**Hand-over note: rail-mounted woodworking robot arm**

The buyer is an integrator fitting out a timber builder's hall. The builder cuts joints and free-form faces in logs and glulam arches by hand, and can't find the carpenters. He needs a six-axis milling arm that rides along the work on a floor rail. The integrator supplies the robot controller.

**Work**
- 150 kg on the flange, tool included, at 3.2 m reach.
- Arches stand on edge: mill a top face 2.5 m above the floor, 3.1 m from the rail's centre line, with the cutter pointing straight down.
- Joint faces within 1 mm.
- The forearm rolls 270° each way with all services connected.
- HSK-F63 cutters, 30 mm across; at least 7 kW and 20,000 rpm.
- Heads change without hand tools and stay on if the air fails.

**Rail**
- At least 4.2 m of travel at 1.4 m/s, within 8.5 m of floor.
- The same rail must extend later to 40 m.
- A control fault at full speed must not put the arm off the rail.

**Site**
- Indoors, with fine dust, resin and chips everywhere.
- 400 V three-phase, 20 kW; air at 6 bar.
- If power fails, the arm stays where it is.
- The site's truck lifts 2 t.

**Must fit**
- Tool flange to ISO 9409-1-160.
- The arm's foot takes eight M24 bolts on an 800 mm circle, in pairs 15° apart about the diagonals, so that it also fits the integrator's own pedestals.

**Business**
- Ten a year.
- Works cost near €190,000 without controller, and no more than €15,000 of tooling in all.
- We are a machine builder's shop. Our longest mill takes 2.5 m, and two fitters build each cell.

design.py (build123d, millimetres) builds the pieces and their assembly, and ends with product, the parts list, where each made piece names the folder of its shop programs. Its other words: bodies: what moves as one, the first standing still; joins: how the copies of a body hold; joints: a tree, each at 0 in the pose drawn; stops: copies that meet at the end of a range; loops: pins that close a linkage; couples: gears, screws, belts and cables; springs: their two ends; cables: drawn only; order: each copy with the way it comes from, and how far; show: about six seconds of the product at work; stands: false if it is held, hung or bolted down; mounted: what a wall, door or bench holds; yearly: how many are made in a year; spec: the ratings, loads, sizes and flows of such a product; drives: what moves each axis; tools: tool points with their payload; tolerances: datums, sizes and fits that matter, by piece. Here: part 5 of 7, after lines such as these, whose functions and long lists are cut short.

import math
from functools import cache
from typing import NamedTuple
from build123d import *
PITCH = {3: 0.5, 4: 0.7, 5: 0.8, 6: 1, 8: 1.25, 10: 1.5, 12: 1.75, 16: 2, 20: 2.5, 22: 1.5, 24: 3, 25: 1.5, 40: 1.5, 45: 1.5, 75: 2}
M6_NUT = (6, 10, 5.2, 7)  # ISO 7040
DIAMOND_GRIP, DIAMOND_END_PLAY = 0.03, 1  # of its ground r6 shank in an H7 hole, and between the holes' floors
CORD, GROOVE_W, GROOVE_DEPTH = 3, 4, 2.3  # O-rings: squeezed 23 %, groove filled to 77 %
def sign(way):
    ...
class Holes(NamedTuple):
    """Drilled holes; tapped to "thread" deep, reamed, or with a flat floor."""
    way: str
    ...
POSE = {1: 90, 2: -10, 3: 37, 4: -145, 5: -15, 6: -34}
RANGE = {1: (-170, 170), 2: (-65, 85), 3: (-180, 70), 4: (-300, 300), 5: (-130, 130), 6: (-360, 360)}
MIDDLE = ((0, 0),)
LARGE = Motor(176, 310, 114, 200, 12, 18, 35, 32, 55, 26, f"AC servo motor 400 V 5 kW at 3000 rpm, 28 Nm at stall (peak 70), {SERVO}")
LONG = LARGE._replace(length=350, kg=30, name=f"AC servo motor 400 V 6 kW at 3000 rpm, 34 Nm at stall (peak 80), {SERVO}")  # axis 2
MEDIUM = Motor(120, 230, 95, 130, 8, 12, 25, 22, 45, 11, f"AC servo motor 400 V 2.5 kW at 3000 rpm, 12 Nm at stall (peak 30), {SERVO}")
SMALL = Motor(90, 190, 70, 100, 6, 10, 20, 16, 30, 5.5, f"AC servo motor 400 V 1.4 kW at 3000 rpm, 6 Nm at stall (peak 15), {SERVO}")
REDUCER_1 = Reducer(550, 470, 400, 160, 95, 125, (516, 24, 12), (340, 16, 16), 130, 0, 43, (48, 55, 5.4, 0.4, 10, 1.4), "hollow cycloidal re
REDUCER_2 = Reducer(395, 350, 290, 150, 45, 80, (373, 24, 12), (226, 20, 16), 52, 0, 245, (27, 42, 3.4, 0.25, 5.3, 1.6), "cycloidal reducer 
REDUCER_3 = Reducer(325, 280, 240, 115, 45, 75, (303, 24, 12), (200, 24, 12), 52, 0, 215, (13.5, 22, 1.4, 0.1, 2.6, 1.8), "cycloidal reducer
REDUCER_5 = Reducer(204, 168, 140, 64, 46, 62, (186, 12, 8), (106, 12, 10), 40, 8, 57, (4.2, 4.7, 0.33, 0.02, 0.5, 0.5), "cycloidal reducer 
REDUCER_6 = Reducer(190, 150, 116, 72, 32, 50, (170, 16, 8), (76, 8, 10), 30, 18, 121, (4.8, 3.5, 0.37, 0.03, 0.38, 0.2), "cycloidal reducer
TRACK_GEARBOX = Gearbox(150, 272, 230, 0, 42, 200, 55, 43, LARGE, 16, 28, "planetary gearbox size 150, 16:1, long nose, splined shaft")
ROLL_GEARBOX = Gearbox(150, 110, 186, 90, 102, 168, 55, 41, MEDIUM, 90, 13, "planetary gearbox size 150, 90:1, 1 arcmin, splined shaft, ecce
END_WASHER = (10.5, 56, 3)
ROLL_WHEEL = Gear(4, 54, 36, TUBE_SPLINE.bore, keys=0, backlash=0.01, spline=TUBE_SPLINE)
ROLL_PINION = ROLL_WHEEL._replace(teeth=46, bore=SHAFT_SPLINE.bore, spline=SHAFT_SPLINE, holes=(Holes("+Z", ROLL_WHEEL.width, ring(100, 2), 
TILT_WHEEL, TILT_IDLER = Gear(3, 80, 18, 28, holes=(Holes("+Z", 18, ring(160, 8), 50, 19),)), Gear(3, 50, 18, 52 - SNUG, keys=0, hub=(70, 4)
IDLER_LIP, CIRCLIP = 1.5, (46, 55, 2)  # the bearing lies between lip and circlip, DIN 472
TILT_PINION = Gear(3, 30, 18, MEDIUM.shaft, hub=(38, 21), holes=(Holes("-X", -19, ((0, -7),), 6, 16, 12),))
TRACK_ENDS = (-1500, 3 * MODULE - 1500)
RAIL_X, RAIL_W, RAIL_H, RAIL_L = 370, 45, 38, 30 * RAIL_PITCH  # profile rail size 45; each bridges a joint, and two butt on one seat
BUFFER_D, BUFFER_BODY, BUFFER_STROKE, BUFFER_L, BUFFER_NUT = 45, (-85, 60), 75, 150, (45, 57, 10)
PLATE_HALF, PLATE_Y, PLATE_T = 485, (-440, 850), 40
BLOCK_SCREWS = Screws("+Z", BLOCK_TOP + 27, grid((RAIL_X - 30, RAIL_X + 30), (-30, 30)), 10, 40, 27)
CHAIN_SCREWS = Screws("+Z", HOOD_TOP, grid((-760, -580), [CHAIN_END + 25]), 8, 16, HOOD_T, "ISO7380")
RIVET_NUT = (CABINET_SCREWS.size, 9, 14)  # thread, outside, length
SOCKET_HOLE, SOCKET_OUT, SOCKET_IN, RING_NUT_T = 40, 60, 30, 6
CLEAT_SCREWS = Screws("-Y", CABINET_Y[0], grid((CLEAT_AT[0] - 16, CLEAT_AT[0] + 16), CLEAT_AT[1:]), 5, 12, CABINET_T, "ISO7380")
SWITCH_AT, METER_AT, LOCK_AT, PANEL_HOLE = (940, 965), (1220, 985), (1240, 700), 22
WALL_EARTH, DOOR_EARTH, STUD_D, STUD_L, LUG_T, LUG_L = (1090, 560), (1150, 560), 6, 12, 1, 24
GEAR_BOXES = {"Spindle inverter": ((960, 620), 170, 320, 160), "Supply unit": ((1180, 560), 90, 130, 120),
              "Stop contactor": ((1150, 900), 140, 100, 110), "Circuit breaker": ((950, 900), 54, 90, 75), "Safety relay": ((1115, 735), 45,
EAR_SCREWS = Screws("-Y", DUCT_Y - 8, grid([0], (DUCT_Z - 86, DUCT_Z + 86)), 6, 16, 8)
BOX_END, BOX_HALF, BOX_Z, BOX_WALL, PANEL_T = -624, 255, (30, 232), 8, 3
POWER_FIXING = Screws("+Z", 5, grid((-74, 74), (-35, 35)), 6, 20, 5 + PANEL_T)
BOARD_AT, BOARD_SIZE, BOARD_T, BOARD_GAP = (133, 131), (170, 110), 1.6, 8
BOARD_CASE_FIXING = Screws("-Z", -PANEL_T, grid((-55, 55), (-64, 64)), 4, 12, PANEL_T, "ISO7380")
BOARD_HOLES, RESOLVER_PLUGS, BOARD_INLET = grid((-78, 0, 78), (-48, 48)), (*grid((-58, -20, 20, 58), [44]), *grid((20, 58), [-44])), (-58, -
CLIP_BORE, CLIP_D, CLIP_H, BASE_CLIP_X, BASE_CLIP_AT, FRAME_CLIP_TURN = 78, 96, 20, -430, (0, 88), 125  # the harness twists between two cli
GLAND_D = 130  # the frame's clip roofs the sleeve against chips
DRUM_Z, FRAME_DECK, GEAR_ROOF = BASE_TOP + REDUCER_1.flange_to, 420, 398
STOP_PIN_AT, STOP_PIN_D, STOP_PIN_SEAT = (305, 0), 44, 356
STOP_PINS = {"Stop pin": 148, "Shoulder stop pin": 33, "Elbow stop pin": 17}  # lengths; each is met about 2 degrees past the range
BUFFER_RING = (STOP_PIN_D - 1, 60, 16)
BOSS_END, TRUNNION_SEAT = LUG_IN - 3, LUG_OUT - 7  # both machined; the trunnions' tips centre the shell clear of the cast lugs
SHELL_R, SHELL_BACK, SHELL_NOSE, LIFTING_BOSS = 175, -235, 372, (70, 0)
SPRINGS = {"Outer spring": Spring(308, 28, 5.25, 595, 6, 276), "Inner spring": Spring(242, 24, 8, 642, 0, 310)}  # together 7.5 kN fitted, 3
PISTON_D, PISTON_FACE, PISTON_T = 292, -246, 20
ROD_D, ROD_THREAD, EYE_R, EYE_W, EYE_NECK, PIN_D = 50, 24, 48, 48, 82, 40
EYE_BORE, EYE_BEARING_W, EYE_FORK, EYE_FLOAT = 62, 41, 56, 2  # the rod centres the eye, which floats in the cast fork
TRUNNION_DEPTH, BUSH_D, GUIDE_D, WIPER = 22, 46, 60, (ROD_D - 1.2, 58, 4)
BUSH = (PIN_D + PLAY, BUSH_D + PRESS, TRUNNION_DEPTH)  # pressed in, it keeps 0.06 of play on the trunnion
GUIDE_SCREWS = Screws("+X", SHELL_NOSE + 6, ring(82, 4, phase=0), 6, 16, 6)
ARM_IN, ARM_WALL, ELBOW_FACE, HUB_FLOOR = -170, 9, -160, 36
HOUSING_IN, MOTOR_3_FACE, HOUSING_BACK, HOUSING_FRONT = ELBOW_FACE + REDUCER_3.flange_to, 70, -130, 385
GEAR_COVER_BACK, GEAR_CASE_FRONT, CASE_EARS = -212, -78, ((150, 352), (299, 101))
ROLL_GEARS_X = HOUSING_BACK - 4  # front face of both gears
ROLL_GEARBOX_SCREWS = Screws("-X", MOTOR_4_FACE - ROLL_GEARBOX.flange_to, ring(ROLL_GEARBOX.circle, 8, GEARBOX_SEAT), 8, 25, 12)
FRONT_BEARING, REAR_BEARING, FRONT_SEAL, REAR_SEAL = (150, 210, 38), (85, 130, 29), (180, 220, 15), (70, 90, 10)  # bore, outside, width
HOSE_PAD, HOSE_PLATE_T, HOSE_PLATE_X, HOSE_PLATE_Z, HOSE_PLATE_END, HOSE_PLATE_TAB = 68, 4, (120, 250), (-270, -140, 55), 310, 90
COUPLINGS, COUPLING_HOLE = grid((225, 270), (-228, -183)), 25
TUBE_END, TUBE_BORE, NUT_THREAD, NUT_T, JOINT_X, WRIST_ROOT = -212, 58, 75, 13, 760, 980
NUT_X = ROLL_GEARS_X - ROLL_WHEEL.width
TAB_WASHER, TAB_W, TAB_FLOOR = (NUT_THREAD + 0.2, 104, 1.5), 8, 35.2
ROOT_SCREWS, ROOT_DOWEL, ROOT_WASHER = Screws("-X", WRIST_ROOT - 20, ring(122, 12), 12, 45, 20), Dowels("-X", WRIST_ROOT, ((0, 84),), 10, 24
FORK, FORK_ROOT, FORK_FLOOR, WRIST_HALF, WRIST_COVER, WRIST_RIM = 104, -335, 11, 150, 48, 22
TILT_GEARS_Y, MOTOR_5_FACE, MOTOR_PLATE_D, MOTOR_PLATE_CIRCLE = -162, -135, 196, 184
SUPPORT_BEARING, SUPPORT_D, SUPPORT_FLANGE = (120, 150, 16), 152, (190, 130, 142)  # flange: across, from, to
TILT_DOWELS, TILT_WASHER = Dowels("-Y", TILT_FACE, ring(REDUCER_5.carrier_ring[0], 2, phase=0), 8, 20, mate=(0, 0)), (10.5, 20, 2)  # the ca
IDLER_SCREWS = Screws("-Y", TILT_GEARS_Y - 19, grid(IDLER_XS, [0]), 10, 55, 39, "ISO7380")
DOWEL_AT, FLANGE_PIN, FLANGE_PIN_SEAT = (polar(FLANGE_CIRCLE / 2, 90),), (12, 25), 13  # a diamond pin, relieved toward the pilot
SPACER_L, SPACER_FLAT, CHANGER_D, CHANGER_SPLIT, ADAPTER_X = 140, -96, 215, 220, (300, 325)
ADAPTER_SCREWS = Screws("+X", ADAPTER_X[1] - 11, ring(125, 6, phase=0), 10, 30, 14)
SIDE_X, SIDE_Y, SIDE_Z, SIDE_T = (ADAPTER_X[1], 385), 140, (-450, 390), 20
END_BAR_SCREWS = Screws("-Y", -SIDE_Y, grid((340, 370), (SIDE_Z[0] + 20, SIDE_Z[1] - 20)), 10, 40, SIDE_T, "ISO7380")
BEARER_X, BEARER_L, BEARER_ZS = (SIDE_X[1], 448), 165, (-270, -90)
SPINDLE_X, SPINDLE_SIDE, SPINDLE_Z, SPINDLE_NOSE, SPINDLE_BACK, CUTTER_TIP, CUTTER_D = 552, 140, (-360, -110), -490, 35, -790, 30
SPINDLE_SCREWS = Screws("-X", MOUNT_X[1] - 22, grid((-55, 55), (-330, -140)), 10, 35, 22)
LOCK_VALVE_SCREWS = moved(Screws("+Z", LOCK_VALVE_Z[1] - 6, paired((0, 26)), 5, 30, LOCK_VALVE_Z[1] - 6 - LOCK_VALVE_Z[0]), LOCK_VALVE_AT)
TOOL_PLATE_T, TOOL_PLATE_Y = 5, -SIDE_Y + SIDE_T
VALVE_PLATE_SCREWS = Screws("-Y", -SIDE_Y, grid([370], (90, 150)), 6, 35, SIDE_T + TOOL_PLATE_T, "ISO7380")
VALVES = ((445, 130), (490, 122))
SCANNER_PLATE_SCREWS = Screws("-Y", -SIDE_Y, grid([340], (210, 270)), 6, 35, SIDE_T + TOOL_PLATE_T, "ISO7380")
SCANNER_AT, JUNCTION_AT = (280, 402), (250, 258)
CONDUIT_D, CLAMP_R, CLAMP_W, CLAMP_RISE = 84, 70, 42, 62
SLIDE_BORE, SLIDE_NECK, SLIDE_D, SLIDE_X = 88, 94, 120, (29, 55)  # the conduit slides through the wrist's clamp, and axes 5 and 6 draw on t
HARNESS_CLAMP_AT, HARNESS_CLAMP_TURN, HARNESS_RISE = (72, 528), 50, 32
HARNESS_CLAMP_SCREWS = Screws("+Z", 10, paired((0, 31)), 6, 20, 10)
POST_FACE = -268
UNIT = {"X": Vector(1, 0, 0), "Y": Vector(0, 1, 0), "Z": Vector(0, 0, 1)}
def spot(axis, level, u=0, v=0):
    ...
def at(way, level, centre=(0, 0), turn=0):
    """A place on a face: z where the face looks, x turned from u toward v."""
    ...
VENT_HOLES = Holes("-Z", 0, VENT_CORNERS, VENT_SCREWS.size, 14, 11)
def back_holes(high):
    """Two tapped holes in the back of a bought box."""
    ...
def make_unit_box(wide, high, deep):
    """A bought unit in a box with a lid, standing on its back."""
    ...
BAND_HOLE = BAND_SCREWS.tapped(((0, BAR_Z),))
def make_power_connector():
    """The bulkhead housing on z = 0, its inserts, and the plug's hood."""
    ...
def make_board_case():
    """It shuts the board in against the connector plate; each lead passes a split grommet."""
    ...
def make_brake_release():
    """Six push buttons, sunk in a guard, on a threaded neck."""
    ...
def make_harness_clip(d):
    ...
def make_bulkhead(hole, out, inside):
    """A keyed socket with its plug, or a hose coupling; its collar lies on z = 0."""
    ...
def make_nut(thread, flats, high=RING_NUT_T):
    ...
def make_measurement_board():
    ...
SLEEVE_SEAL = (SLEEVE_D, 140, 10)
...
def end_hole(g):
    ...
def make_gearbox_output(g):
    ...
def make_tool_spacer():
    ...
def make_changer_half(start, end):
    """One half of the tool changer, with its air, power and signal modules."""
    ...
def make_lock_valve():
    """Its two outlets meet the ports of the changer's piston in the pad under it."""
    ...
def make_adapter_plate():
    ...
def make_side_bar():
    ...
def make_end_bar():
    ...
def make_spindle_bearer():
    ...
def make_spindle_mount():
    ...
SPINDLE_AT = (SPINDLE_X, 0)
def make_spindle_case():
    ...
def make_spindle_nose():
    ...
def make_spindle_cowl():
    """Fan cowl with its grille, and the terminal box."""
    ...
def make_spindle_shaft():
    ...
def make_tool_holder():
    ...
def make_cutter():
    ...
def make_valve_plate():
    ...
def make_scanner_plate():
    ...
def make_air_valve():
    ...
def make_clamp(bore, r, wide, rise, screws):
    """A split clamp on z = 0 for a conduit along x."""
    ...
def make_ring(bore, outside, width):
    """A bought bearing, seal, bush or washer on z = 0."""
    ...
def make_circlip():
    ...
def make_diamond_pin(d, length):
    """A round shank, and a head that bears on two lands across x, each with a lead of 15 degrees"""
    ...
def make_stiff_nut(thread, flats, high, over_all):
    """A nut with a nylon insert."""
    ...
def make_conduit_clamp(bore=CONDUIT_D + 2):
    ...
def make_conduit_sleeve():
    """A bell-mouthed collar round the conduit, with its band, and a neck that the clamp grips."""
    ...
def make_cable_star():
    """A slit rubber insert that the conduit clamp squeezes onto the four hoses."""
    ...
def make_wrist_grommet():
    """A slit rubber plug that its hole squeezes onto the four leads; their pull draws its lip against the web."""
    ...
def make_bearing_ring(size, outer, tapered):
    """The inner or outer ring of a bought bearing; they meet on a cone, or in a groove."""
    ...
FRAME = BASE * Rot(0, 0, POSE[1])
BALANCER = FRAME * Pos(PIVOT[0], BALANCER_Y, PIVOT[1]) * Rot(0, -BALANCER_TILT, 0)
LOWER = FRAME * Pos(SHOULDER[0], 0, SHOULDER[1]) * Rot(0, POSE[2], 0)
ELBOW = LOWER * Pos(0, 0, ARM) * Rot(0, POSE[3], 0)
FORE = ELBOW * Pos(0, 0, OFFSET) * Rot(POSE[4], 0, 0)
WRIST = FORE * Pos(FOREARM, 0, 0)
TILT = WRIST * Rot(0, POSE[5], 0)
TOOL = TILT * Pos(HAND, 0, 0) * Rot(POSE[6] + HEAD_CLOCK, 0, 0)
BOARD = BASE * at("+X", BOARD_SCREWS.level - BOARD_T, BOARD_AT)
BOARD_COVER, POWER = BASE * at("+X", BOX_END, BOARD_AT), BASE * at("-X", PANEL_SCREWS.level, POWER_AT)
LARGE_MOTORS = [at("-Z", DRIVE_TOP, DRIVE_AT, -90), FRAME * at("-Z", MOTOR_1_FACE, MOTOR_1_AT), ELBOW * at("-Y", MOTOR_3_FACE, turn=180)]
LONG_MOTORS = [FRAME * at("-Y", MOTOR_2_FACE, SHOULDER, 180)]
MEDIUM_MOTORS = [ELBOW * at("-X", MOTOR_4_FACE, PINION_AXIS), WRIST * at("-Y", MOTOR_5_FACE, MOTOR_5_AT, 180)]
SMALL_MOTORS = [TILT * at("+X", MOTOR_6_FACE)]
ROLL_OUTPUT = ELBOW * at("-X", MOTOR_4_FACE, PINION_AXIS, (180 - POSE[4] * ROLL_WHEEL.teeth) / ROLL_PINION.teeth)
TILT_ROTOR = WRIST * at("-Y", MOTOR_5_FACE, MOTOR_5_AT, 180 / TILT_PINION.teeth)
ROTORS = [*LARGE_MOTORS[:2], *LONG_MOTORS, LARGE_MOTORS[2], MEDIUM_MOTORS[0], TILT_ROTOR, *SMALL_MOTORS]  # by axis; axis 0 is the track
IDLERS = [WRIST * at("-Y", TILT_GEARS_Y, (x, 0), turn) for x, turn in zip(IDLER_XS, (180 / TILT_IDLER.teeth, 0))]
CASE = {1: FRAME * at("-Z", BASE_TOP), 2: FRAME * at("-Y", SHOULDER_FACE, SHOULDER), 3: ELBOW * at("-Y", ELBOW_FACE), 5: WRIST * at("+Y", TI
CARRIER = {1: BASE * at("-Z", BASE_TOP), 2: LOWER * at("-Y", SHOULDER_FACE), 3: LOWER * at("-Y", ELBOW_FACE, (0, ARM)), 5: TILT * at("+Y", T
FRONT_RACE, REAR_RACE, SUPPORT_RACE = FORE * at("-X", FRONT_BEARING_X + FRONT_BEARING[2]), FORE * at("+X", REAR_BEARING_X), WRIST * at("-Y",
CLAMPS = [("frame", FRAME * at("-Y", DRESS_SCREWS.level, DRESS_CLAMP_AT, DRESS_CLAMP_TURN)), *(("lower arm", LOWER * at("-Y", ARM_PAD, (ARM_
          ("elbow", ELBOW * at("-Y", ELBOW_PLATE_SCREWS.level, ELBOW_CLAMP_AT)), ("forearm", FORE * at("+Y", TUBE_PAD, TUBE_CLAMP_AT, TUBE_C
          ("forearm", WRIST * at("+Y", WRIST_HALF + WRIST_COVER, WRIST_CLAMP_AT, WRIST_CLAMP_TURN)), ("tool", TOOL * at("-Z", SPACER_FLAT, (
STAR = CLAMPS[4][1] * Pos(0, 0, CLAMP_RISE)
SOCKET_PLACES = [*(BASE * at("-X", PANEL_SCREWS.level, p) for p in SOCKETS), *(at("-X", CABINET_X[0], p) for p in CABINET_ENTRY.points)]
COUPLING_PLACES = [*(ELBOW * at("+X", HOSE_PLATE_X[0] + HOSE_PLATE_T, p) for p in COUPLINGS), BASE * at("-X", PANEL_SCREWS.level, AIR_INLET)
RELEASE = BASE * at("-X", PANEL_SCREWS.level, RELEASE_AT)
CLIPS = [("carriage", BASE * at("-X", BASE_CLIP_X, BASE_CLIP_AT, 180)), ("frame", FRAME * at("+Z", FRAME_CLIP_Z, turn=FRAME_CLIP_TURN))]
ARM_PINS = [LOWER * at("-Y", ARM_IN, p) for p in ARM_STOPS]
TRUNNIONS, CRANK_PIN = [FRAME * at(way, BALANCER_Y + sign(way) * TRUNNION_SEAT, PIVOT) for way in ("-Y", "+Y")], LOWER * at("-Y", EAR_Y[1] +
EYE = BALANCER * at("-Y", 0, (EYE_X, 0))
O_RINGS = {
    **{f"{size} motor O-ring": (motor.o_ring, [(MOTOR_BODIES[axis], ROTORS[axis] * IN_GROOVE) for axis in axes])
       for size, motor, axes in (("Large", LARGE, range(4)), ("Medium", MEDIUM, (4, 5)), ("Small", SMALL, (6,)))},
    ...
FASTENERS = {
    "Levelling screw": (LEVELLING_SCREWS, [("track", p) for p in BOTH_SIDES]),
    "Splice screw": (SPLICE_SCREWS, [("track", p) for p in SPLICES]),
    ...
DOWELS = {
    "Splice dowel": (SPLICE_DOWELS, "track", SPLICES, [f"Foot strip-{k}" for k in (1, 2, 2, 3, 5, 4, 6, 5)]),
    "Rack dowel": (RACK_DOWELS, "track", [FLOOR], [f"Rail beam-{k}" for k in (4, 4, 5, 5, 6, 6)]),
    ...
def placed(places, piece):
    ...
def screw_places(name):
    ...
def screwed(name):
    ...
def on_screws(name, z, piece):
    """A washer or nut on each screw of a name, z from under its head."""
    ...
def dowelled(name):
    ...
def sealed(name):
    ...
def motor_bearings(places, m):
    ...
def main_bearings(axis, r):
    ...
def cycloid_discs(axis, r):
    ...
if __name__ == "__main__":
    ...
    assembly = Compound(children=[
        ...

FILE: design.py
        RELEASE * make_brake_release(),  # Brake release-1
        CLIPS[0][1] * make_harness_clip(CLIP_D),  # Harness clip-1
        CLIPS[1][1] * make_harness_clip(GLAND_D),  # Harness gland-1
        POWER * make_power_connector(),  # Power connector-1
        *on_screws("Connector screw", -POWER_FIXING.grip, Rot(180, 0, 0) * make_stiff_nut(*M6_NUT)),  # Connector nut
        *placed(SOCKET_PLACES, make_bulkhead(SOCKET_HOLE, SOCKET_OUT, SOCKET_IN)),  # Socket
        *placed([place * Pos(0, 0, -PANEL_T - RING_NUT_T) for place in SOCKET_PLACES], make_nut(SOCKET_HOLE, 46)),  # Socket nut
        *placed([BOARD * Pos(*p, -BOARD_GAP) for p in BOARD_HOLES], make_ring(3, 4.2, BOARD_GAP)),  # Standoff
        BOARD * make_measurement_board(),  # Measurement board-1
        BOARD_COVER * make_board_case(),  # Board case-1
        FRAME * make_turning_frame(),  # Turning frame-1
        FRAME * Pos(0, 0, GEAR_ROOF - 2) * make_ring(*SLEEVE_SEAL),  # Sleeve seal-1
        FRAME * at("+Z", STOP_PIN_SEAT, STOP_PIN_AT) * make_stop_pin("Stop pin"),  # Stop pin-1
        ARM_PINS[2] * make_stop_pin("Shoulder stop pin"),  # Shoulder stop pin-1
        *placed(ARM_PINS[:2], make_stop_pin("Elbow stop pin")),  # Elbow stop pin
        *placed([pin * Pos(0, 0, -k * BUFFER_RING[2]) for pins, k in ((ARM_PINS, 1), (ARM_PINS[2:], 2)) for pin in pins], make_ring(*BUFFER_RING)),  # Buffer ring
        FRAME * make_cradle(),  # Cradle-1
        *placed(TRUNNIONS, make_trunnion()),  # Trunnion
        *placed([pin * Pos(0, 0, PULLER_HOLE.level) for pin in (*TRUNNIONS, CRANK_PIN)], make_grease_nipple()),  # Grease nipple
        FRAME * make_dress_plate(),  # Dress plate-1
        FRAME * at("-Y", POST_FACE, HARNESS_CLAMP_AT, HARNESS_CLAMP_TURN) * make_clamp(44, 40, 24, HARNESS_RISE, HARNESS_CLAMP_SCREWS),  # Harness clamp-1
        BALANCER * make_balancer_shell(),  # Balancer shell-1
        BALANCER * make_balancer_lid(),  # Balancer lid-1
        *placed([BALANCER * at(way, sign(way) * (BOSS_END - TRUNNION_DEPTH)) for way in ("-Y", "+Y")], make_ring(*BUSH)),  # Trunnion bush
        BALANCER * at("+X", SHELL_NOSE) * make_rod_guide(),  # Rod guide-1
        BALANCER * at("-X", GUIDE_SCREWS.level) * make_ring(*WIPER),  # Rod wiper-1
        BALANCER * at("+X", PISTON_X + PISTON_STEP) * make_spring("Outer spring"),  # Outer spring-1
        BALANCER * at("+X", PISTON_X) * make_spring("Inner spring"),  # Inner spring-1
        BALANCER * at("+X", PISTON_X) * make_balancer_rod(),  # Balancer rod-1
        BALANCER * at("+X", PISTON_X) * make_piston(),  # Piston-1
        BALANCER * at("-X", PISTON_X - PISTON_T) * make_stiff_nut(ROD_THREAD, 36, 21.5, 28.7),  # Piston nut-1
        EYE * make_rod_eye(),  # Rod eye-1
        BALANCER * at("-Y", EYE_BEARING_W / 2, (EYE_X, 0)) * make_ring(PIN_D, EYE_BORE, EYE_BEARING_W),  # Eye bearing-1
        *placed([BALANCER * at(way, sign(way) * EYE_BEARING_W / 2, (EYE_X, 0)) for way in ("-Y", "+Y")], make_thrust_ring()),  # Thrust ring
        LOWER * make_lower_arm(),  # Lower arm-1
        CRANK_PIN * make_crank_pin(),  # Crank pin-1
        *placed([LOWER * at("-Y", face - HUB_FLOOR - 2, centre) for centre, face, _ in HUBS], make_hub_cap()),  # Hub cap
        LOWER * make_arm_buffer(),  # Arm buffer-1
        ELBOW * make_elbow_housing(),  # Elbow housing-1
        ELBOW * make_gear_cover(),  # Gear cover-1
        ELBOW * make_gear_gasket(),  # Gear gasket-1
        ELBOW * make_elbow_plate(),  # Elbow plate-1
        ELBOW * make_hose_plate(),  # Hose plate-1
        *placed(COUPLING_PLACES, make_bulkhead(COUPLING_HOLE, SOCKET_OUT, SOCKET_IN)),  # Hose coupling
        *placed([place * Pos(0, 0, -wall - RING_NUT_T) for place, wall in zip([*COUPLING_PLACES, RELEASE], 4 * [HOSE_PLATE_T] + 2 * [PANEL_T])], make_nut(COUPLING_HOLE, 30)),  # Coupling nut
        MEDIUM_MOTORS[0] * make_gearbox_case(ROLL_GEARBOX, ROLL_GEARBOX_SCREWS.size, 0),  # Roll gearbox case-1
        ROLL_OUTPUT * make_gearbox_output(ROLL_GEARBOX),  # Roll gearbox output-1
        ROTORS[4] * make_input_gear(*INPUT_GEARS[4]),  # Roll gearbox sun-1
        ROLL_OUTPUT * Pos(0, 0, ROLL_GEARBOX.length + 6) * make_gear(ROLL_PINION),  # Roll pinion-1
        FORE * at("-X", ROLL_GEARS_X) * make_gear(ROLL_WHEEL),  # Roll wheel-1
        *on_screws("Pinion screw", -END_WASHER[2], make_ring(*END_WASHER)),  # Pinion washer
        REAR_RACE * Pos(0, 0, REAR_BEARING[2]) * make_preload_ring(),  # Preload ring-1
        FORE * at("-X", NUT_X) * make_tab_washer(),  # Tab washer-1
        FORE * at("-X", NUT_X - TAB_WASHER[2]) * make_lock_nut(NUT_THREAD, 98, NUT_T),  # Lock nut-1
        FRONT_RACE * make_bearing_ring(FRONT_BEARING, False, True),  # Front bearing cone-1
        FRONT_RACE * make_bearing_ring(FRONT_BEARING, True, True),  # Front bearing cup-1
        REAR_RACE * make_bearing_ring(REAR_BEARING, False, True),  # Rear bearing cone-1
        REAR_RACE * make_bearing_ring(REAR_BEARING, True, True),  # Rear bearing cup-1
        FORE * at("-X", HOUSING_FRONT) * make_ring(*FRONT_SEAL),  # Front seal-1
        FORE * at("+X", GEAR_COVER_BACK + 2) * make_ring(*REAR_SEAL),  # Rear seal-1
        FORE * make_forearm_tube(),  # Forearm tube-1
        FORE * at("+X", TUBE_END) * make_tube_liner(),  # Tube liner-1
        FORE * make_forearm_extension(),  # Forearm extension-1
        *on_screws("Root screw", -ROOT_WASHER[2], make_ring(*ROOT_WASHER)),  # Root washer
        WRIST * make_wrist_housing(),  # Wrist housing-1
        WRIST * make_wrist_gear_cover(),  # Wrist gear cover-1
        WRIST * make_wrist_cable_cover(),  # Wrist cable cover-1
        WRIST * make_wrist_gasket(-1),  # Wrist gear gasket-1
        WRIST * make_wrist_gasket(1),  # Wrist cable gasket-1
        MEDIUM_MOTORS[1] * make_motor_plate(),  # Motor plate-1
        TILT_ROTOR * Pos(0, 0, MOTOR_5_FACE - TILT_GEARS_Y) * make_gear(TILT_PINION),  # Tilt pinion-1
        *placed([WRIST * at("-Y", -WRIST_HALF, p) for p in IDLER_SCREWS.points], make_idler_pin()),  # Idler pin
        *placed([place * Pos(0, 0, IDLER_LIP) for place in IDLERS], make_ring(25, 33.6, 15)),  # Idler inner ring
        *placed([place * Pos(0, 0, IDLER_LIP) for place in IDLERS], make_ring(34.1, 52, 15)),  # Idler outer ring
        *placed(IDLERS, make_gear(TILT_IDLER)),  # Tilt idler
        *placed([place * Pos(0, 0, IDLER_LIP - CIRCLIP[2]) for place in IDLERS], make_circlip()),  # Idler circlip
        *placed([WRIST * at("+Y", IDLER_SCREWS.level, p) for p in IDLER_SCREWS.points], make_ring(10.5, 30, 2.5)),  # Idler washer
        WRIST * at("-Y", TILT_GEARS_Y) * make_gear(TILT_WHEEL),  # Tilt wheel-1
        WRIST * at("+Y", 0) * make_support_hub(),  # Support hub-1
        SUPPORT_RACE * make_bearing_ring(SUPPORT_BEARING, False, False),  # Support inner ring-1
        SUPPORT_RACE * make_bearing_ring(SUPPORT_BEARING, True, False),  # Support outer ring-1
        TILT * make_tilt_body(),  # Tilt body-1
        *on_screws("Tilt screw", -TILT_WASHER[2], make_ring(*TILT_WASHER)),  # Tilt washer
        TOOL * at("+X", 0) * make_tool_flange(),  # Tool flange-1
        *placed(LARGE_MOTORS, make_motor_housing(LARGE)),  # Large motor housing
        *placed(LARGE_MOTORS, make_motor_stator(LARGE)),  # Large motor stator
        *placed(LARGE_MOTORS, make_motor_brake(LARGE)),  # Large motor brake
        *placed(LARGE_MOTORS, make_motor_resolver(LARGE)),  # Large motor resolver
        *motor_bearings(LARGE_MOTORS, LARGE),  # Large motor bearing
        *placed(LARGE_MOTORS, make_motor_rotor(LARGE)),  # Large motor rotor
        *placed(LONG_MOTORS, make_motor_housing(LONG)),  # Long motor housing
        *placed(LONG_MOTORS, make_motor_stator(LONG)),  # Long motor stator
        *placed(LONG_MOTORS, make_motor_brake(LONG)),  # Long motor brake
        *placed(LONG_MOTORS, make_motor_resolver(LONG)),  # Long motor resolver
        *motor_bearings(LONG_MOTORS, LONG),  # Long motor bearing
        *placed(LONG_MOTORS, make_motor_rotor(LONG)),  # Long motor rotor
        *placed(MEDIUM_MOTORS, make_motor_housing(MEDIUM)),  # Medium motor housing
        *placed(MEDIUM_MOTORS, make_motor_stator(MEDIUM)),  # Medium motor stator
        *placed(MEDIUM_MOTORS, make_motor_brake(MEDIUM)),  # Medium motor brake
        *placed(MEDIUM_MOTORS, make_motor_resolver(MEDIUM)),  # Medium motor resolver
        *motor_bearings(MEDIUM_MOTORS, MEDIUM),  # Medium motor bearing
        *placed([MEDIUM_MOTORS[0], TILT_ROTOR], make_motor_rotor(MEDIUM)),  # Medium motor rotor
        *placed(SMALL_MOTORS, make_motor_housing(SMALL)),  # Small motor housing
        *placed(SMALL_MOTORS, make_motor_stator(SMALL)),  # Small motor stator
        *placed(SMALL_MOTORS, make_motor_brake(SMALL)),  # Small motor brake
        *placed(SMALL_MOTORS, make_motor_resolver(SMALL)),  # Small motor resolver
        *motor_bearings(SMALL_MOTORS, SMALL),  # Small motor bearing
        *placed(SMALL_MOTORS, make_motor_rotor(SMALL)),  # Small motor rotor
        CASE[1] * make_reducer_case(REDUCER_1),  # Reducer 1 case-1
        CASE[1] * make_reducer_seal(REDUCER_1),  # Reducer 1 seal-1
        *main_bearings(1, REDUCER_1),  # Reducer 1 bearing
        CARRIER[1] * make_reducer_carrier(REDUCER_1),  # Reducer 1 carrier-1
        *cycloid_discs(1, REDUCER_1),  # Reducer 1 disc
        CASE[2] * make_reducer_case(REDUCER_2),  # Reducer 2 case-1
        CASE[2] * make_reducer_seal(REDUCER_2),  # Reducer 2 seal-1
        *main_bearings(2, REDUCER_2),  # Reducer 2 bearing
        CARRIER[2] * make_reducer_carrier(REDUCER_2),  # Reducer 2 carrier-1
        *cycloid_discs(2, REDUCER_2),  # Reducer 2 disc
        CASE[3] * make_reducer_case(REDUCER_3),  # Reducer 3 case-1
        CASE[3] * make_reducer_seal(REDUCER_3),  # Reducer 3 seal-1
        *main_bearings(3, REDUCER_3),  # Reducer 3 bearing
        CARRIER[3] * make_reducer_carrier(REDUCER_3),  # Reducer 3 carrier-1
        *cycloid_discs(3, REDUCER_3),  # Reducer 3 disc
        CASE[5] * make_reducer_case(REDUCER_5),  # Reducer 5 case-1
        CASE[5] * make_reducer_seal(REDUCER_5),  # Reducer 5 seal-1
        *main_bearings(5, REDUCER_5),  # Reducer 5 bearing
        CARRIER[5] * make_reducer_carrier(REDUCER_5, TILT_DOWELS),  # Reducer 5 carrier-1
        *cycloid_discs(5, REDUCER_5),  # Reducer 5 disc
        CASE[6] * make_reducer_case(REDUCER_6, SMALL),  # Reducer 6 case-1
        CASE[6] * make_reducer_seal(REDUCER_6),  # Reducer 6 seal-1
        *main_bearings(6, REDUCER_6),  # Reducer 6 bearing
        CARRIER[6] * make_reducer_carrier(REDUCER_6),  # Reducer 6 carrier-1
        *cycloid_discs(6, REDUCER_6),  # Reducer 6 disc
        FRAME * make_centre_gear(),  # Centre gear-1
        ROTORS[1] * make_input_gear(*INPUT_GEARS[1]),  # Reducer 1 input-1
        ROTORS[2] * make_input_gear(*INPUT_GEARS[2]),  # Reducer 2 input-1
        ROTORS[3] * make_input_gear(*INPUT_GEARS[3]),  # Reducer 3 input-1
        CASE[5] * make_tilt_input_shaft(),  # Reducer 5 input-1
        ROTORS[6] * make_input_gear(*INPUT_GEARS[6]),  # Reducer 6 input-1
        TOOL * at("+X", DIAMOND_END_PLAY / 2 - FLANGE_PIN_SEAT, DOWEL_AT[0], 90) * make_diamond_pin(*FLANGE_PIN),  # Flange dowel-1
        TOOL * make_tool_spacer(),  # Tool spacer-1
        TOOL * make_changer_half(SPACER_L, CHANGER_SPLIT),  # Changer robot half-1
        TOOL * make_changer_half(CHANGER_SPLIT, ADAPTER_X[0]),  # Changer tool half-1
        TOOL * make_lock_valve(),  # Lock valve-1
        TOOL * make_adapter_plate(),  # Adapter plate-1
        *placed([TOOL * Pos(0, y) for y in (0, 2 * SIDE_Y - SIDE_T)], make_side_bar()),  # Side bar
        *placed([TOOL * Pos(0, 0, z) for _, z in END_BAR_SCREWS.points[:2]], make_end_bar()),  # End bar
        TOOL * Pos(0, 0, BEARER_ZS[0]) * make_spindle_bearer(),  # Front bearer-1
        TOOL * Pos(0, 0, BEARER_ZS[1]) * make_spindle_bearer(),  # Rear bearer-1
        TOOL * make_spindle_mount(),  # Spindle mount-1
        TOOL * make_spindle_case(),  # Spindle case-1
        TOOL * make_spindle_nose(),  # Spindle nose-1
        TOOL * make_spindle_cowl(),  # Spindle cowl-1
        TOOL * Pos(*SPINDLE_AT, SPINDLE_Z[0] + 25) * make_ring(64, 104, 175),  # Spindle stator-1
        TOOL * Pos(*SPINDLE_AT) * make_spindle_shaft(),  # Spindle shaft-1
        TOOL * Pos(*SPINDLE_AT) * make_tool_holder(),  # Tool holder-1
        TOOL * Pos(*SPINDLE_AT) * make_cutter(),  # Cutter-1
        TOOL * make_valve_plate(),  # Valve plate-1
        *placed([TOOL * at("-Y", TOOL_PLATE_Y, p) for p in VALVES], make_air_valve()),  # Air valve
        TOOL * make_scanner_plate(),  # Scanner plate-1
        TOOL * at("-Y", TOOL_PLATE_Y, SCANNER_AT) * make_unit_box(66, 100, 34),  # Scanner-1
        TOOL * at("-Y", TOOL_PLATE_Y, JUNCTION_AT) * make_unit_box(84, 100, 45),  # Junction box-1
        *placed([TOOL * at("+Y", TOOL_PLATE_Y + TOOL_PLATE_T, p) for p in VALVE_PLATE_SCREWS.points + SCANNER_PLATE_SCREWS.points], make_stiff_nut(*M6_NUT)),  # Plate nut
        *placed([place for _, place in CLAMPS[:5]], make_conduit_clamp()),  # Conduit clamp
        CLAMPS[5][1] * make_conduit_clamp(SLIDE_NECK),  # Wrist conduit clamp-1
        CLAMPS[-1][1] * make_conduit_clamp(),  # Head conduit clamp-1
        *placed([CLAMPS[5][1] * at(way, 0, (0, CLAMP_RISE)) for way in ("-X", "+X")], make_conduit_sleeve()),  # Conduit sleeve
        STAR * make_cable_star(),  # Cable star-1
        WRIST * make_wrist_grommet(),  # Wrist grommet-1
        *sealed("Large motor O-ring"),  # Large motor O-ring
        *sealed("Medium motor O-ring"),  # Medium motor O-ring
        *sealed("Small motor O-ring"),  # Small motor O-ring
        *sealed("Case 1 O-ring"),  # Case 1 O-ring
        *sealed("Case 2 O-ring"),  # Case 2 O-ring
        *sealed("Case 3 O-ring"),  # Case 3 O-ring
        *sealed("Case 4 O-ring"),  # Case 4 O-ring
        *sealed("Case 5 O-ring"),  # Case 5 O-ring
        *sealed("Carrier O-ring"),  # Carrier O-ring
        *sealed("Sleeve O-ring"),  # Sleeve O-ring
        *sealed("Motor plate O-ring"),  # Motor plate O-ring
        *dowelled("Splice dowel"),  # Splice dowel
        *dowelled("Rack dowel"),  # Rack dowel
        *dowelled("Riser dowel"),  # Riser dowel
        *dowelled("Riser diamond pin"),  # Riser diamond pin
        *dowelled("Base dowel"),  # Base dowel
        *dowelled("Base diamond pin"),  # Base diamond pin
        *dowelled("Cradle dowel"),  # Cradle dowel
        *dowelled("Joint dowel"),  # Joint dowel
        *dowelled("Root dowel"),  # Root dowel
        *dowelled("Tilt dowel"),  # Tilt dowel
        *dowelled("Spacer dowel"),  # Spacer dowel
        *dowelled("Spacer diamond pin"),  # Spacer diamond pin
        *dowelled("Changer dowel"),  # Changer dowel
        *dowelled("Changer diamond pin"),  # Changer diamond pin
        *dowelled("Adapter dowel"),  # Adapter dowel
        *dowelled("Bearer dowel"),  # Bearer dowel
        *dowelled("Mount dowel"),  # Mount dowel
        *dowelled("Spindle dowel"),  # Spindle dowel
        *dowelled("Spindle diamond pin"),  # Spindle diamond pin
        *screwed("Rail screw"),  # Rail screw
        *screwed("Rack screw"),  # Rack screw
        *screwed("Cover screw"),  # Cover screw
        *screwed("End screw"),  # End screw
        *screwed("Block screw"),  # Block screw
        *screwed("Plate screw"),  # Plate screw
        *screwed("Drive screw"),  # Drive screw
        *screwed("Track motor screw"),  # Track motor screw
        *screwed("Hood screw"),  # Hood screw
        *screwed("Chain screw"),  # Chain screw
        *screwed("Runner screw"),  # Runner screw
        *screwed("Cabinet screw"),  # Cabinet screw
        *screwed("Door screw"),  # Door screw
        *screwed("Vent screw"),  # Vent screw
        *screwed("Switchgear screw"),  # Switchgear screw
        *screwed("Riser bolt"),  # Riser bolt
        *screwed("Riser side bolt"),  # Riser side bolt
        *screwed("Bar screw"),  # Bar screw
        *screwed("Band screw"),  # Band screw
        *screwed("Base bolt"),  # Base bolt
        *screwed("Base screw"),  # Base screw
        *screwed("Panel screw"),  # Panel screw
        *screwed("Board screw"),  # Board screw
        *screwed("Drum screw"),  # Drum screw
        *screwed("Cheek screw"),  # Cheek screw
        *screwed("Motor 1 screw"),  # Motor 1 screw
        *screwed("Motor 2 screw"),  # Motor 2 screw
        *screwed("Deck oil screw"),  # Deck oil screw
        *screwed("Cheek oil screw"),  # Cheek oil screw
        *screwed("Cradle screw"),  # Cradle screw
        *screwed("Dress plate screw"),  # Dress plate screw
        *screwed("Harness clamp screw"),  # Harness clamp screw
        *screwed("Lid screw"),  # Lid screw
        *screwed("Shoulder screw"),  # Shoulder screw
        *screwed("Elbow screw"),  # Elbow screw
        *screwed("Cap screw"),  # Cap screw
        *screwed("Buffer screw"),  # Buffer screw
        *screwed("Housing screw"),  # Housing screw
        *screwed("Hub oil screw"),  # Hub oil screw
        *screwed("Gusset oil screw"),  # Gusset oil screw
        *screwed("Motor 3 screw"),  # Motor 3 screw
        *screwed("Motor 4 screw"),  # Motor 4 screw
        *screwed("Gearbox screw"),  # Gearbox screw
        *screwed("Gear cover screw"),  # Gear cover screw
        *screwed("Elbow plate screw"),  # Elbow plate screw
        *screwed("Hose plate screw"),  # Hose plate screw
        *screwed("Joint screw"),  # Joint screw
        *screwed("Root screw"),  # Root screw
        *screwed("Gear side screw"),  # Gear side screw
        *screwed("Cable side screw"),  # Cable side screw
        *screwed("Fork screw"),  # Fork screw
        *screwed("Motor plate screw"),  # Motor plate screw
        *screwed("Motor 5 screw"),  # Motor 5 screw
        *screwed("Idler screw"),  # Idler screw
        *screwed("Support screw"),  # Support screw
        *screwed("Wrist oil screw"),  # Wrist oil screw
        *screwed("Tilt screw"),  # Tilt screw
        *screwed("Nose screw"),  # Nose screw
        *screwed("Motor 6 screw"),  # Motor 6 screw
        *screwed("Flange screw"),  # Flange screw
        *screwed("Spacer screw"),  # Spacer screw
        *screwed("Changer screw"),  # Changer screw
        *screwed("Adapter screw"),  # Adapter screw
        *screwed("Side screw"),  # Side screw
        *screwed("End bar screw"),  # End bar screw
        *screwed("Bearer screw"),  # Bearer screw
        *screwed("Mount screw"),  # Mount screw
        *screwed("Spindle screw"),  # Spindle screw
        *screwed("Valve plate screw"),  # Valve plate screw
        *screwed("Valve screw"),  # Valve screw
        *screwed("Scanner plate screw"),  # Scanner plate screw
        *screwed("Scanner screw"),  # Scanner screw
        *screwed("Clamp screw"),  # Clamp screw
        *screwed("Short clamp screw"),  # Short clamp screw
        *screwed("Ear screw"),  # Ear screw
        *screwed("Earth screw"),  # Earth screw
        *screwed("Frame earth screw"),  # Frame earth screw
        *screwed("Clip screw"),  # Clip screw
        *screwed("Guide screw"),  # Guide screw
        *screwed("Set screw"),  # Set screw
        *screwed("Levelling screw"),  # Levelling screw
        *screwed("Splice screw"),  # Splice screw
        *screwed("Limit bar screw"),  # Limit bar screw
        *screwed("Sensor screw"),  # Sensor screw
        *screwed("Cleat screw"),  # Cleat screw
        *screwed("Board case screw"),  # Board case screw
        *screwed("Connector screw"),  # Connector screw
        *screwed("Eye screw"),  # Eye screw

        *screwed("Lock valve screw"),  # Lock valve screw
        *screwed("Pinion screw"),  # Pinion screw
    ])


# ================================================================ product
WHITE, GREY, SLATE, BLACK, RUBBER = "#d4d6db paint", "#8d939a paint", "#50555d paint", "black plastic", "black rubber"
IRON, ALLOY, MILD, SHEET, LIGHT = "ductile iron", "aluminium A356", "mild steel S235", "steel DC01", "aluminium 6061-T6"
CARBON, TOUGH, GEAR_STEEL, SPRING_STEEL = "steel C45", "alloy steel 42CrMo4", "case-hardening steel 16MnCr5", "spring steel"
GREY_IRON, BRONZE, NITRILE, FOAM = "cast iron", "phosphor bronze", "rubber NBR", "foam"
MADE = [
    (IRON, WHITE, ("Block bracket", "Base", "Turning frame", "Cradle", "Balancer shell", "Balancer lid", "Lower arm", "Elbow housing", "Forearm tube")),
    (GREY_IRON, WHITE, ("Riser",)),
    (ALLOY, WHITE, ("Gear cover", "Forearm extension", "Wrist housing", "Wrist gear cover", "Wrist cable cover", "Tilt body")),
    (MILD, GREY, ("Foot strip", "Rail beam", "Cross beam", "Splice plate", "Chain tray", "Chain hood")),
    (MILD, SLATE, ("Track cover", "End plate", "End gusset", "End foot", "Dress plate", "Hose plate", "Duct bar")),
    (MILD, WHITE, ("Carriage plate", "Cabinet runner", "Cabinet rung", "Connector plate")),
    (MILD, "zinc steel", ("Elbow plate", "Harness sleeve", "Limit bar")),
    (SHEET, "#dfe1e2 paint", ("Cabinet floor", "Cabinet shell", "Cabinet roof", "Cabinet sill", "Cabinet door")),
    (TOUGH, WHITE, tuple(STOP_PINS)),
    (CARBON, "blackened steel", ("Piston", "Rod eye", "Idler pin", "Tool flange")),
    (CARBON, "steel", ("Preload ring",)),
    ("PA12", BLACK, ("Tube liner",)),
    (TOUGH, "steel", ("Trunnion", "Crank pin", "Balancer rod")),
    (GEAR_STEEL, "steel", ("Track pinion", "Roll pinion", "Roll wheel", "Tilt pinion", "Tilt idler", "Tilt wheel")),
    (SPRING_STEEL, "blackened steel", tuple(SPRINGS)),
    (BRONZE, "bronze", ("Rod guide", "Thrust ring")),
    (LIGHT, WHITE, ("Hub cap",)),
    (LIGHT, "#54463f paint", ("Tool spacer", "Spindle mount")),
    (LIGHT, "aluminium", ("Support hub", "Motor plate", "Adapter plate", "Side bar", "End bar", "Valve plate", "Scanner plate")),
    (NITRILE, RUBBER, ("Gear gasket", "Wrist gear gasket", "Wrist cable gasket")),
    (FOAM, RUBBER, ("Door gasket", "Panel gasket")),
    ("FR4", "green plastic", ("Measurement board",)),
]
MOTORS = {"Large": LARGE, "Long": LONG, "Medium": MEDIUM, "Small": SMALL}
MOTOR_OF = {0: ("Large", 1), 1: ("Large", 2), 2: ("Long", 1), 3: ("Large", 3), 4: ("Medium", 1), 5: ("Medium", 2), 6: ("Small", 1)}
MOTOR_PLACES = [*ROTORS[:4], *MEDIUM_MOTORS, *SMALL_MOTORS]
MOTOR_PARTS = {"housing": (0.26, WHITE), "stator": (0.36, "copper"), "bearing": (0.01, "steel"), "brake": (0.12, "blackened steel"), "resolver": (0.02, "brass"), "rotor": (0.22, "steel")}  # share of the mass, finish
REDUCERS = {1: REDUCER_1, 2: REDUCER_2, 3: REDUCER_3, 5: REDUCER_5, 6: REDUCER_6}
REDUCER_PARTS = {"case": WHITE, "carrier": "steel", "bearing": "chrome", "seal": "black rubber", "disc": "blackened steel", "input": "steel"}


def bought(name, finish, grams, *holes, male=False, **more):
    threads = [{"male": male, "d": h.d, "pitch": PITCH[h.d], "from": list(spot(h.way[1], h.level, *p)), "to": list(spot(h.way[1], h.level - sign(h.way) * h.thread, *p))} for h in holes for p in h.points]
    return {"bought": name, "finish": finish, "grams": round(grams), **({"threads": threads} if threads else {}), **more}


def diamond_pin(d, length):
    return bought(f"diamond locating pin {d} x {length:g}, hardened, shank ground to r6", "steel", 0.005 * d ** 2 * length)


def shank(d, length):
    return Holes("+Z", 0, MIDDLE, d, length, length)


pieces = {name: {"folder": name.lower().replace(" ", "_"), "material": material, "finish": finish} for material, finish, names in MADE for name in names}
pieces |= {name: {"folder": "spindle_bearer", "material": LIGHT, "finish": finish} for name, finish in (("Front bearer", "aluminium"), ("Rear bearer", "black anodised aluminium"))}
for name, male, holes in (("Rod eye", False, EYE_CUTS[1:2]),
                          ("Balancer rod", True, [Holes("-Z", ROD_LENGTH, MIDDLE, ROD_THREAD, 30, 30), shank(ROD_THREAD, PISTON_T + 28)]), ("Forearm tube", True, [Holes("-X", NUT_X - 20, MIDDLE, NUT_THREAD, 20, 20)])):
    pieces[name]["threads"] = bought("", "", 0, *holes, male=male)["threads"]
for name, (screws, _) in FASTENERS.items():
    size = f"M{screws.size}x{screws.length}"
    pieces[name] = {"bought": f"{screws.standard} {size}"} if screws.size < 24 else bought(f"socket cap screw {size}, class 8.8", "zinc steel", 5 * screws.length, shank(24, screws.length), male=True)
pieces |= {name: diamond_pin(pins.d, pins.over_all) if pins.mate else {"bought": f"ISO2338 {pins.d}x{pins.length}"} for name, (pins, *_) in DOWELS.items()}
for size, motor in MOTORS.items():
    pieces |= {f"{size} motor {part}": bought(motor.name, finish, 1000 * motor.kg * share) for part, (share, finish) in MOTOR_PARTS.items()}
for axis, reducer in REDUCERS.items():
    tapped = {"carrier": [carrier_holes(reducer)], "case": [lid_holes(reducer, SMALL)] if axis == 6 else [], "input": [set_screw_hole(*INPUT_GEARS[axis][::2])] if axis != 5 else []}
    pieces |= {f"Reducer {axis} {part}": bought(reducer.name, finish, 1000 * kg, *tapped.get(part, [])) for (part, finish), kg in zip(REDUCER_PARTS.items(), reducer.kg)}
    pieces[f"Reducer {axis} seal"]["material"] = NITRILE
pieces["Reducer 3 case"]["finish"] = "blackened steel"
pieces |= {name: {"bought": f"ORING {bore}x{CORD}", "material": NITRILE} for name, (bore, _) in O_RINGS.items()}
for name, gearbox, axis in (("Track", TRACK_GEARBOX, 0), ("Roll", ROLL_GEARBOX, 4)):
    pieces |= {f"{name} gearbox case": bought(gearbox.name, WHITE, 750 * gearbox.kg, gearbox_holes(gearbox)),
               f"{name} gearbox output": bought(gearbox.name, "steel", 232 * gearbox.kg, end_hole(gearbox)), f"{name} gearbox sun": bought(gearbox.name, "steel", 18 * gearbox.kg, set_screw_hole(*INPUT_GEARS[axis][::2]))}
SPINDLE = "electrospindle motor 400 V 8 kW 24000 rpm HSK-F63, with fan, thermistor and spring drawbar"
CHANGER = "pneumatic tool changer 300 kg, ball lock that holds without air, with switches"
ISOLATOR = "emergency-off main switch 400 V 63 A, with shrouded terminals and two stop-circuit contacts"
CHAIN = "energy chain 260 x 56 with end bracket and feed box"
HINGE = "weld-on lift-off hinge 10 x 60"
pieces |= {
    "Centre gear": bought(REDUCER_1.name, "steel", 9000),
    "Levelling nut": {"bought": "ISO4035 M16"},
    "Rail": bought(f"profile rail size 45 x {RAIL_L}, hardened and ground, ends matched", "steel", 10.4 * RAIL_L),
    "Runner block": bought("ball runner block size 45", "steel", 3200, BLOCK_SCREWS.tapped()),
    "Rack": bought("toothed rack module 4, 39 high, hardened and ground", "blackened steel", 68000),
    "Track buffer": bought("hydraulic safety shock absorber M45 x 1.5, stroke 75, 3500 J", "blackened steel", 1600, shank(BUFFER_D, BUFFER_BODY[1] - BUFFER_BODY[0])._replace(level=BUFFER_BODY[1]), male=True),
    "Buffer nut": bought("slotted locking ring M45 x 1.5", "blackened steel", 65, Holes("-Z", 0, MIDDLE, BUFFER_D, BUFFER_NUT[2], BUFFER_NUT[2])),
    "Limit sensor": bought("two-channel inductive safety sensor 24 V, range 15", "#e3b21c plastic", 150),
    "Cable chain": bought(CHAIN, BLACK, 7000, CHAIN_SCREWS.tapped()),
    "Chain bend": bought(CHAIN, BLACK, 5000),
    "Chain anchor": bought(CHAIN, BLACK, 10000),
    "Anchor stud": {"bought": f"STUD M{STUD_D}x{STUD_L}"},
    "Anchor nut": {"bought": "ISO7040 M6"},
    "Tube cap": bought("ribbed tube plug 60 x 40", BLACK, 15, material="LDPE"),
    "Spindle inverter": bought("spindle inverter 400 V 11 kW with heat sink, fan, braking resistor, field bus and safe torque off", "dark grey plastic", 6000, back_holes(GEAR_BOXES["Spindle inverter"][2])),
    "Supply unit": bought("power supply 400 V to 24 V 20 A, fused", "aluminium", 1500, back_holes(GEAR_BOXES["Supply unit"][2])),
    "Stop contactor": bought("two-channel safety contactor 400 V 40 A, 24 V coils", "grey plastic", 1200, back_holes(GEAR_BOXES["Stop contactor"][2])),
    "Circuit breaker": bought("three-pole circuit breaker 400 V C32, the mains fuse", "light grey plastic", 400, back_holes(GEAR_BOXES["Circuit breaker"][2])),
    "Safety relay": bought("two-channel safety relay 24 V with instant and delayed contacts", "#e3b21c plastic", 300, back_holes(GEAR_BOXES["Safety relay"][2])),
    "Hinge pin": bought(HINGE, "#dfe1e2 paint", 30, material=MILD),
    "Hinge eye": bought(HINGE, "#dfe1e2 paint", 21, material=MILD),
    "Cable cleat": bought("cable clamp 16, tapped M5", BLACK, 25, CLEAT_SCREWS.tapped()),
    "Power connector": bought("keyed rectangular connector size 48B, IP65, 690 V, 10 x 70 A, 9 x 40 A, 12 x 10 A and earth, with plug", GREY, 1500),
    "Connector nut": {"bought": "ISO7040 M6"},
    "Board case": bought("die-cast aluminium screening case IP65, with gasket and seven split grommets", "aluminium", 600, BOARD_CASE_FIXING.tapped()),
    "Earth stud": {"bought": f"STUD M{STUD_D}x{STUD_L}"},
    "Earth lug": bought("ring lug M6 for earth wire 6 mm2", "copper", 3),
    "Earth nut": {"bought": "ISO7040 M6"},
    "Plate nut": {"bought": "ISO7040 M6"},
    "Rivet nut": bought("blind rivet nut M6, flush head", "zinc steel", 4, Holes("-Z", 0, MIDDLE, RIVET_NUT[0], RIVET_NUT[2], RIVET_NUT[2])),
    "Door standoff": {"bought": "STANDOFF M5x8"},
    "Brake release": bought("brake release unit 24 V, six sealed push buttons", "dark grey plastic", 180, shank(COUPLING_HOLE, 20), male=True),
    "Harness clip": bought("split harness clip 78 with rubber insert", BLACK, 130),
    "Harness gland": bought("split harness gland 78 with foam insert and dust collar", BLACK, 220),
    "Buffer ring": bought("polyurethane buffer ring 43 x 60 x 16", "#26262a plastic", 25, material="TPU"),
    "Root washer": {"bought": "ISO7089 M12"},
    "Tilt washer": {"bought": "ISO7089 M10"},
    "Pinion washer": bought("hardened shaft end washer 10.5 x 56 x 3", "blackened steel", 55),
    "Idler washer": bought("large washer ISO 7093 M10", "zinc steel", 12),
    "Idler circlip": bought("circlip DIN 472 52 x 2", "blackened steel", 8, material=SPRING_STEEL, flexible=True),
    "Filter fan": bought("cabinet filter fan 24 V 20 W, 180 m3/h", "light grey plastic", 1100, VENT_HOLES),
    "Outlet filter": bought("louvred outlet filter 204 x 204", "light grey plastic", 350, VENT_HOLES),
    "Main switch": bought(ISOLATOR, "#e3b21c plastic", 250, shank(PANEL_HOLE, 16), male=True),
    "Main switch handle": bought(ISOLATOR, "#b3221c plastic", 50),
    "Hour meter": bought("panel hour meter 24 V", "dark grey plastic", 90, shank(PANEL_HOLE, 16), male=True),
    "Door lock": bought("quarter-turn cabinet lock", "chrome", 110, shank(PANEL_HOLE, 16), male=True),
    "Door lock cam": bought("quarter-turn cabinet lock", "chrome", 55),
    **{f"{name} nut": bought(f"lock nut M{d} x 1.5", "nickel", grams, Holes("-Z", 0, MIDDLE, d, RING_NUT_T, RING_NUT_T)) for name, d, grams in (("Door", PANEL_HOLE, 12), ("Coupling", COUPLING_HOLE, 14), ("Socket", SOCKET_HOLE, 28))},
    "Washer": {"bought": "ISO7089 M24"},
    "Bar sleeve": bought("steel spacer sleeve 10.5 x 17 x 47", "zinc steel", 50),
    "Duct": bought("galvanised duct 145 with two pressed bends", "zinc steel", 6000),
    "Duct band": bought("pipe clip 145 with M8 boss", "zinc steel", 200, BAND_HOLE, EAR_SCREWS.tapped()._replace(thread=EAR_SCREWS.grip)),
    "Duct band cap": bought("pipe clip 145 with M8 boss", "zinc steel", 150),
    "Socket": bought("keyed hybrid circular connector M40, 630 V 70 A, with signal and bus contacts and plug", "nickel", 300, shank(SOCKET_HOLE, 20), male=True),
    "Standoff": {"bought": f"STANDOFF M3x{BOARD_GAP}"},
    "Sleeve seal": bought("lip seal 120 x 140 x 10", "black rubber", 60, material=NITRILE),
    "Front seal": bought("lip seal 180 x 220 x 15", "black rubber", 200, material=NITRILE),
    "Rear seal": bought("lip seal 70 x 90 x 10", "black rubber", 40, material=NITRILE),
    "Harness clamp": bought("split cable clip 44", "light grey plastic", 120),
    "Conduit clamp": bought("split conduit clip 70 with system holder", "#a9abb0 paint", 700),
    "Head conduit clamp": bought("split conduit clip 70 with system holder, polyamide", BLACK, 350),
    "Wrist conduit clamp": bought("split clip 94 with system holder", "#a9abb0 paint", 650),
    "Conduit sleeve": bought("split sliding sleeve for conduit 70", "aluminium", 300),
    "Cable star": bought("slit cable star for conduit clip 70, gripping 4 x 16", RUBBER, 110, material=NITRILE),
    "Wrist grommet": bought("slit strain-relief grommet for hole 46, gripping 10, 9 and 2 x 6", RUBBER, 45, material=NITRILE),
    "Trunnion bush": bought("bronze plain bush 40 x 46 x 22 with grease groove", "bronze", 78),
    "Grease nipple": bought("conical grease nipple M16", "zinc steel", 35, shank(PULLER_HOLE.d, 10), male=True),
    "Rod wiper": bought("rod wiper seal 50 x 58 x 4", RUBBER, 5, material=NITRILE),
    "Piston nut": {"bought": "ISO7040 M24"},
    "Eye bearing": bought("sealed needle roller bearing NA6908UU, 40 x 62 x 41, with oil hole", "steel", 430),
    "Arm buffer": bought("polyurethane pad on a steel back", "#26262a plastic", 200),
    "Hose coupling": bought("keyed bulkhead connector M25 for cable or air, with plug and strain relief", "blackened steel", 150, shank(COUPLING_HOLE, 20), male=True),
    "Tab washer": bought("tab washer MB15", "steel", 36),
    "Lock nut": bought("lock nut KM15, M75 x 2", "steel", 290, Holes("-Z", 0, MIDDLE, NUT_THREAD, NUT_T, NUT_T)),
    "Front bearing cone": bought("taper roller bearing 32930", "steel", 2400),
    "Front bearing cup": bought("taper roller bearing 32930", "steel", 1400),
    "Rear bearing cone": bought("taper roller bearing 32017", "steel", 850),
    "Rear bearing cup": bought("taper roller bearing 32017", "steel", 500),
    "Support inner ring": bought("ball bearing 61824-2RS", "steel", 300),
    "Support outer ring": bought("ball bearing 61824-2RS", "steel", 350),
    "Idler inner ring": {"bought": "BEARING 6205"},
    "Idler outer ring": {"bought": "BEARING 6205"},
    "Flange dowel": diamond_pin(*FLANGE_PIN),
    "Changer robot half": bought(CHANGER, "#2c2a28 paint", 7000, LOCK_VALVE_SCREWS.tapped()),
    "Lock valve": bought("5/2 solenoid air valve 24 V, 6 bar, sprung to lock", "#3a3a36 paint", 250),
    "Changer tool half": bought(CHANGER, "#3a3a36 paint", 5000, ADAPTER_SCREWS.tapped()),
    "Spindle case": bought(SPINDLE, "aluminium", 6000, SPINDLE_SCREWS.tapped()),
    "Spindle nose": bought(SPINDLE, "#5a4338 paint", 5000),
    "Spindle cowl": bought(SPINDLE, BLACK, 3000),
    "Spindle stator": bought(SPINDLE, "copper", 6500),
    "Spindle shaft": bought(SPINDLE, "steel", 6000),
    "Tool holder": bought("shrink-fit tool holder HSK-F63", "blackened steel", 1300),
    "Cutter": bought("carbide roughing cutter 30 x 165, three flutes", "blackened steel", 1100),
    "Air valve": bought("in-line solenoid air valve 24 V, 6 bar", "aluminium", 150, back_holes(100)),
    "Scanner": bought("laser line scanner 24 V", "#2f6f9f paint", 500, back_holes(100)),
    "Junction box": bought("field input and output box 24 V", "#b4b5bd paint", 400, back_holes(100)),
}


def one(*names):
    return [f"{name}-1" for name in names]


def many(name, last, first=1):
    return [f"{name}-{k}" for k in range(first, last + 1)]


def motor_part(axis, part):
    return "{} motor {}-{}".format(MOTOR_OF[axis][0], part, MOTOR_OF[axis][1])


def stator(axis):
    size, k = MOTOR_OF[axis]
    return [motor_part(axis, part) for part in ("housing", "stator", "brake", "resolver")] + many(f"{size} motor bearing", 2 * k, 2 * k - 1)


def whole_motor(axis):
    return [*stator(axis), motor_part(axis, "rotor")]


def case(axis):
    return one(f"Reducer {axis} case", f"Reducer {axis} seal") + many(f"Reducer {axis} bearing", 2)


def carrier(axis):
    return one(f"Reducer {axis} carrier") + many(f"Reducer {axis} disc", 2)


def whole_reducer(axis):
    return case(axis) + carrier(axis)


def point(place, *local):
    return [round(v, 4) for v in (place * Pos(*local)).position] if local else [round(v, 4) for v in place.position]


def toward(place, way):
    return [round(v, 8) for v in (place * Pos(UNIT[way[1]] * sign(way))).position - place.position]


PINIONS = ["Track gearbox sun-1", "Reducer 1 input-1", "Reducer 2 input-1", "Reducer 3 input-1", "Roll gearbox sun-1", "Tilt pinion-1", "Reducer 6 input-1"]
bodies = {
    "track": [],
    "carriage": [*many("Runner block", 4), *many("Block bracket", 4), *many("Cabinet runner", 2), *many("Cabinet rung", 2), *many("Tube cap", 4), *many("Washer", 16), *many("Bar sleeve", 2), *many("Duct band", 2), *many("Duct band cap", 2),
                 *many("Socket", 5), *many("Socket nut", 5), *many("Door nut", 3), "Hose coupling-5", *many("Coupling nut", 6, 5), *many("Standoff", 6),
                 *many("Cabinet sill", 2), *many("Rivet nut", 4), *many("Door standoff", 2), *many("Hinge pin", 2), *many("Hinge eye", 2), *many("Connector nut", 4), *many("Earth stud", 3), *many("Earth lug", 4), *many("Earth nut", 3),
                 *one("Door gasket", "Panel gasket", "Brake release", "Harness clip", "Limit sensor", "Cable cleat", "Power connector", "Board case"),
                 *one("Carriage plate", "Track gearbox case", "Chain hood", "Cable chain", "Cabinet floor", "Cabinet shell", "Cabinet roof", "Cabinet door", "Filter fan", "Outlet filter", *GEAR_BOXES, "Main switch", "Hour meter", "Door lock",
                      "Riser", "Duct bar", "Duct", "Base", "Harness sleeve", "Connector plate", "Measurement board"), *stator(0), *carrier(1)],
    "frame": [*one("Turning frame", "Sleeve seal", "Stop pin", "Cradle", "Dress plate", "Harness clamp", "Harness gland"), "Earth lug-5", *many("Trunnion", 2), *many("Grease nipple", 2),
              *case(1), *case(2), *stator(1), *stator(2)],
    "balancer": [*one("Balancer shell", "Balancer lid", "Rod guide", "Rod wiper", *SPRINGS), *many("Trunnion bush", 2)],
    "balancer rod": one("Balancer rod", "Piston", "Piston nut", "Rod eye", "Eye bearing") + many("Thrust ring", 2),
    "lower arm": [*one("Lower arm", "Crank pin", "Arm buffer", "Shoulder stop pin"), "Grease nipple-3", *many("Hub cap", 2), *many("Elbow stop pin", 2), *many("Buffer ring", 4), *carrier(2), *carrier(3)],
    "elbow": [*one("Elbow housing", "Gear gasket", "Gear cover", "Elbow plate", "Hose plate", "Roll gearbox case", "Front bearing cup", "Rear bearing cup", "Front seal", "Rear seal"), *many("Hose coupling", 4), *many("Coupling nut", 4), *case(3), *stator(3), *stator(4)],
    "forearm": [*one("Forearm tube", "Forearm extension", "Roll wheel", "Lock nut", "Front bearing cone", "Rear bearing cone", "Wrist housing", "Wrist gear cover", "Wrist cable cover", "Motor plate", "Support hub", "Support inner ring"),
                *one("Wrist gear gasket", "Wrist cable gasket", "Preload ring", "Tab washer", "Tube liner", "Cable star", "Wrist grommet"), *many("Root washer", 12), *many("Idler washer", 2), *many("Idler pin", 2), *many("Idler inner ring", 2), *many("Conduit sleeve", 2), *case(5), *stator(5)],
    "tilt": [*one("Tilt body", "Support outer ring"), *many("Tilt washer", 12), *carrier(5), *case(6), *stator(6)],
    "tool": [*one("Tool flange", "Flange dowel", "Tool spacer", "Changer robot half", "Changer tool half", "Adapter plate", "Front bearer", "Rear bearer", "Spindle mount", "Spindle case", "Spindle nose", "Spindle cowl", "Spindle stator",
                  "Valve plate", "Scanner plate", "Scanner", "Junction box", "Lock valve"), *many("Side bar", 2), *many("End bar", 2), *many("Air valve", 2), *many("Plate nut", 4), *carrier(6)],
    "spindle": one("Spindle shaft", "Tool holder", "Cutter"),
    "main switch": one("Main switch handle"),
    "door lock": one("Door lock cam"),
    "chain bend": one("Chain bend"),
    "track pinion": one("Track gearbox output", "Track pinion", "Pinion washer"),
    "centre gear": one("Centre gear"),
    "roll pinion": [*one("Roll gearbox output", "Roll pinion"), "Pinion washer-2"],
    "tilt wheel": one("Reducer 5 input", "Tilt wheel"),
    **{f"idler {k}": [f"Tilt idler-{k}", f"Idler outer ring-{k}", f"Idler circlip-{k}"] for k in (1, 2)},
    **{f"rotor {axis}": [motor_part(axis, "rotor"), PINIONS[axis]] for axis in MOTOR_OF},
}
CLAMP_COPIES = many("Conduit clamp", 5) + one("Wrist conduit clamp", "Head conduit clamp")
for copy, (body, _) in zip(CLAMP_COPIES, CLAMPS):
    bodies[body].append(copy)
for name in FASTENERS:
    for k, (body, _) in enumerate(screw_places(name), 1):
        bodies[body].append(f"{name}-{k}")
for name, (_, body, _, hosts) in DOWELS.items():
    bodies[body] += many(name, len(hosts))
for name, (_, uses) in O_RINGS.items():
    for k, (body, _) in enumerate(uses, 1):
        bodies[body].append(f"{name}-{k}")


def hinge(name, on, moves, place, way="+Z", **more):
    return {"name": name, "type": "hinge", "on": on, "moves": moves, "at": point(place), "axis": toward(place, way), **more}


def axis_joint(axis, on, moves, place, way):
    return hinge(f"axis {axis}", on, moves, place, way, range=[end - POSE[axis] for end in RANGE[axis]])


TRAVEL = [TRACK_ENDS[0] + BUFFER_L - PLATE_Y[0], TRACK_ENDS[1] - BUFFER_L - PLATE_Y[1]]  # up to the buffers, whose stroke lies beyond
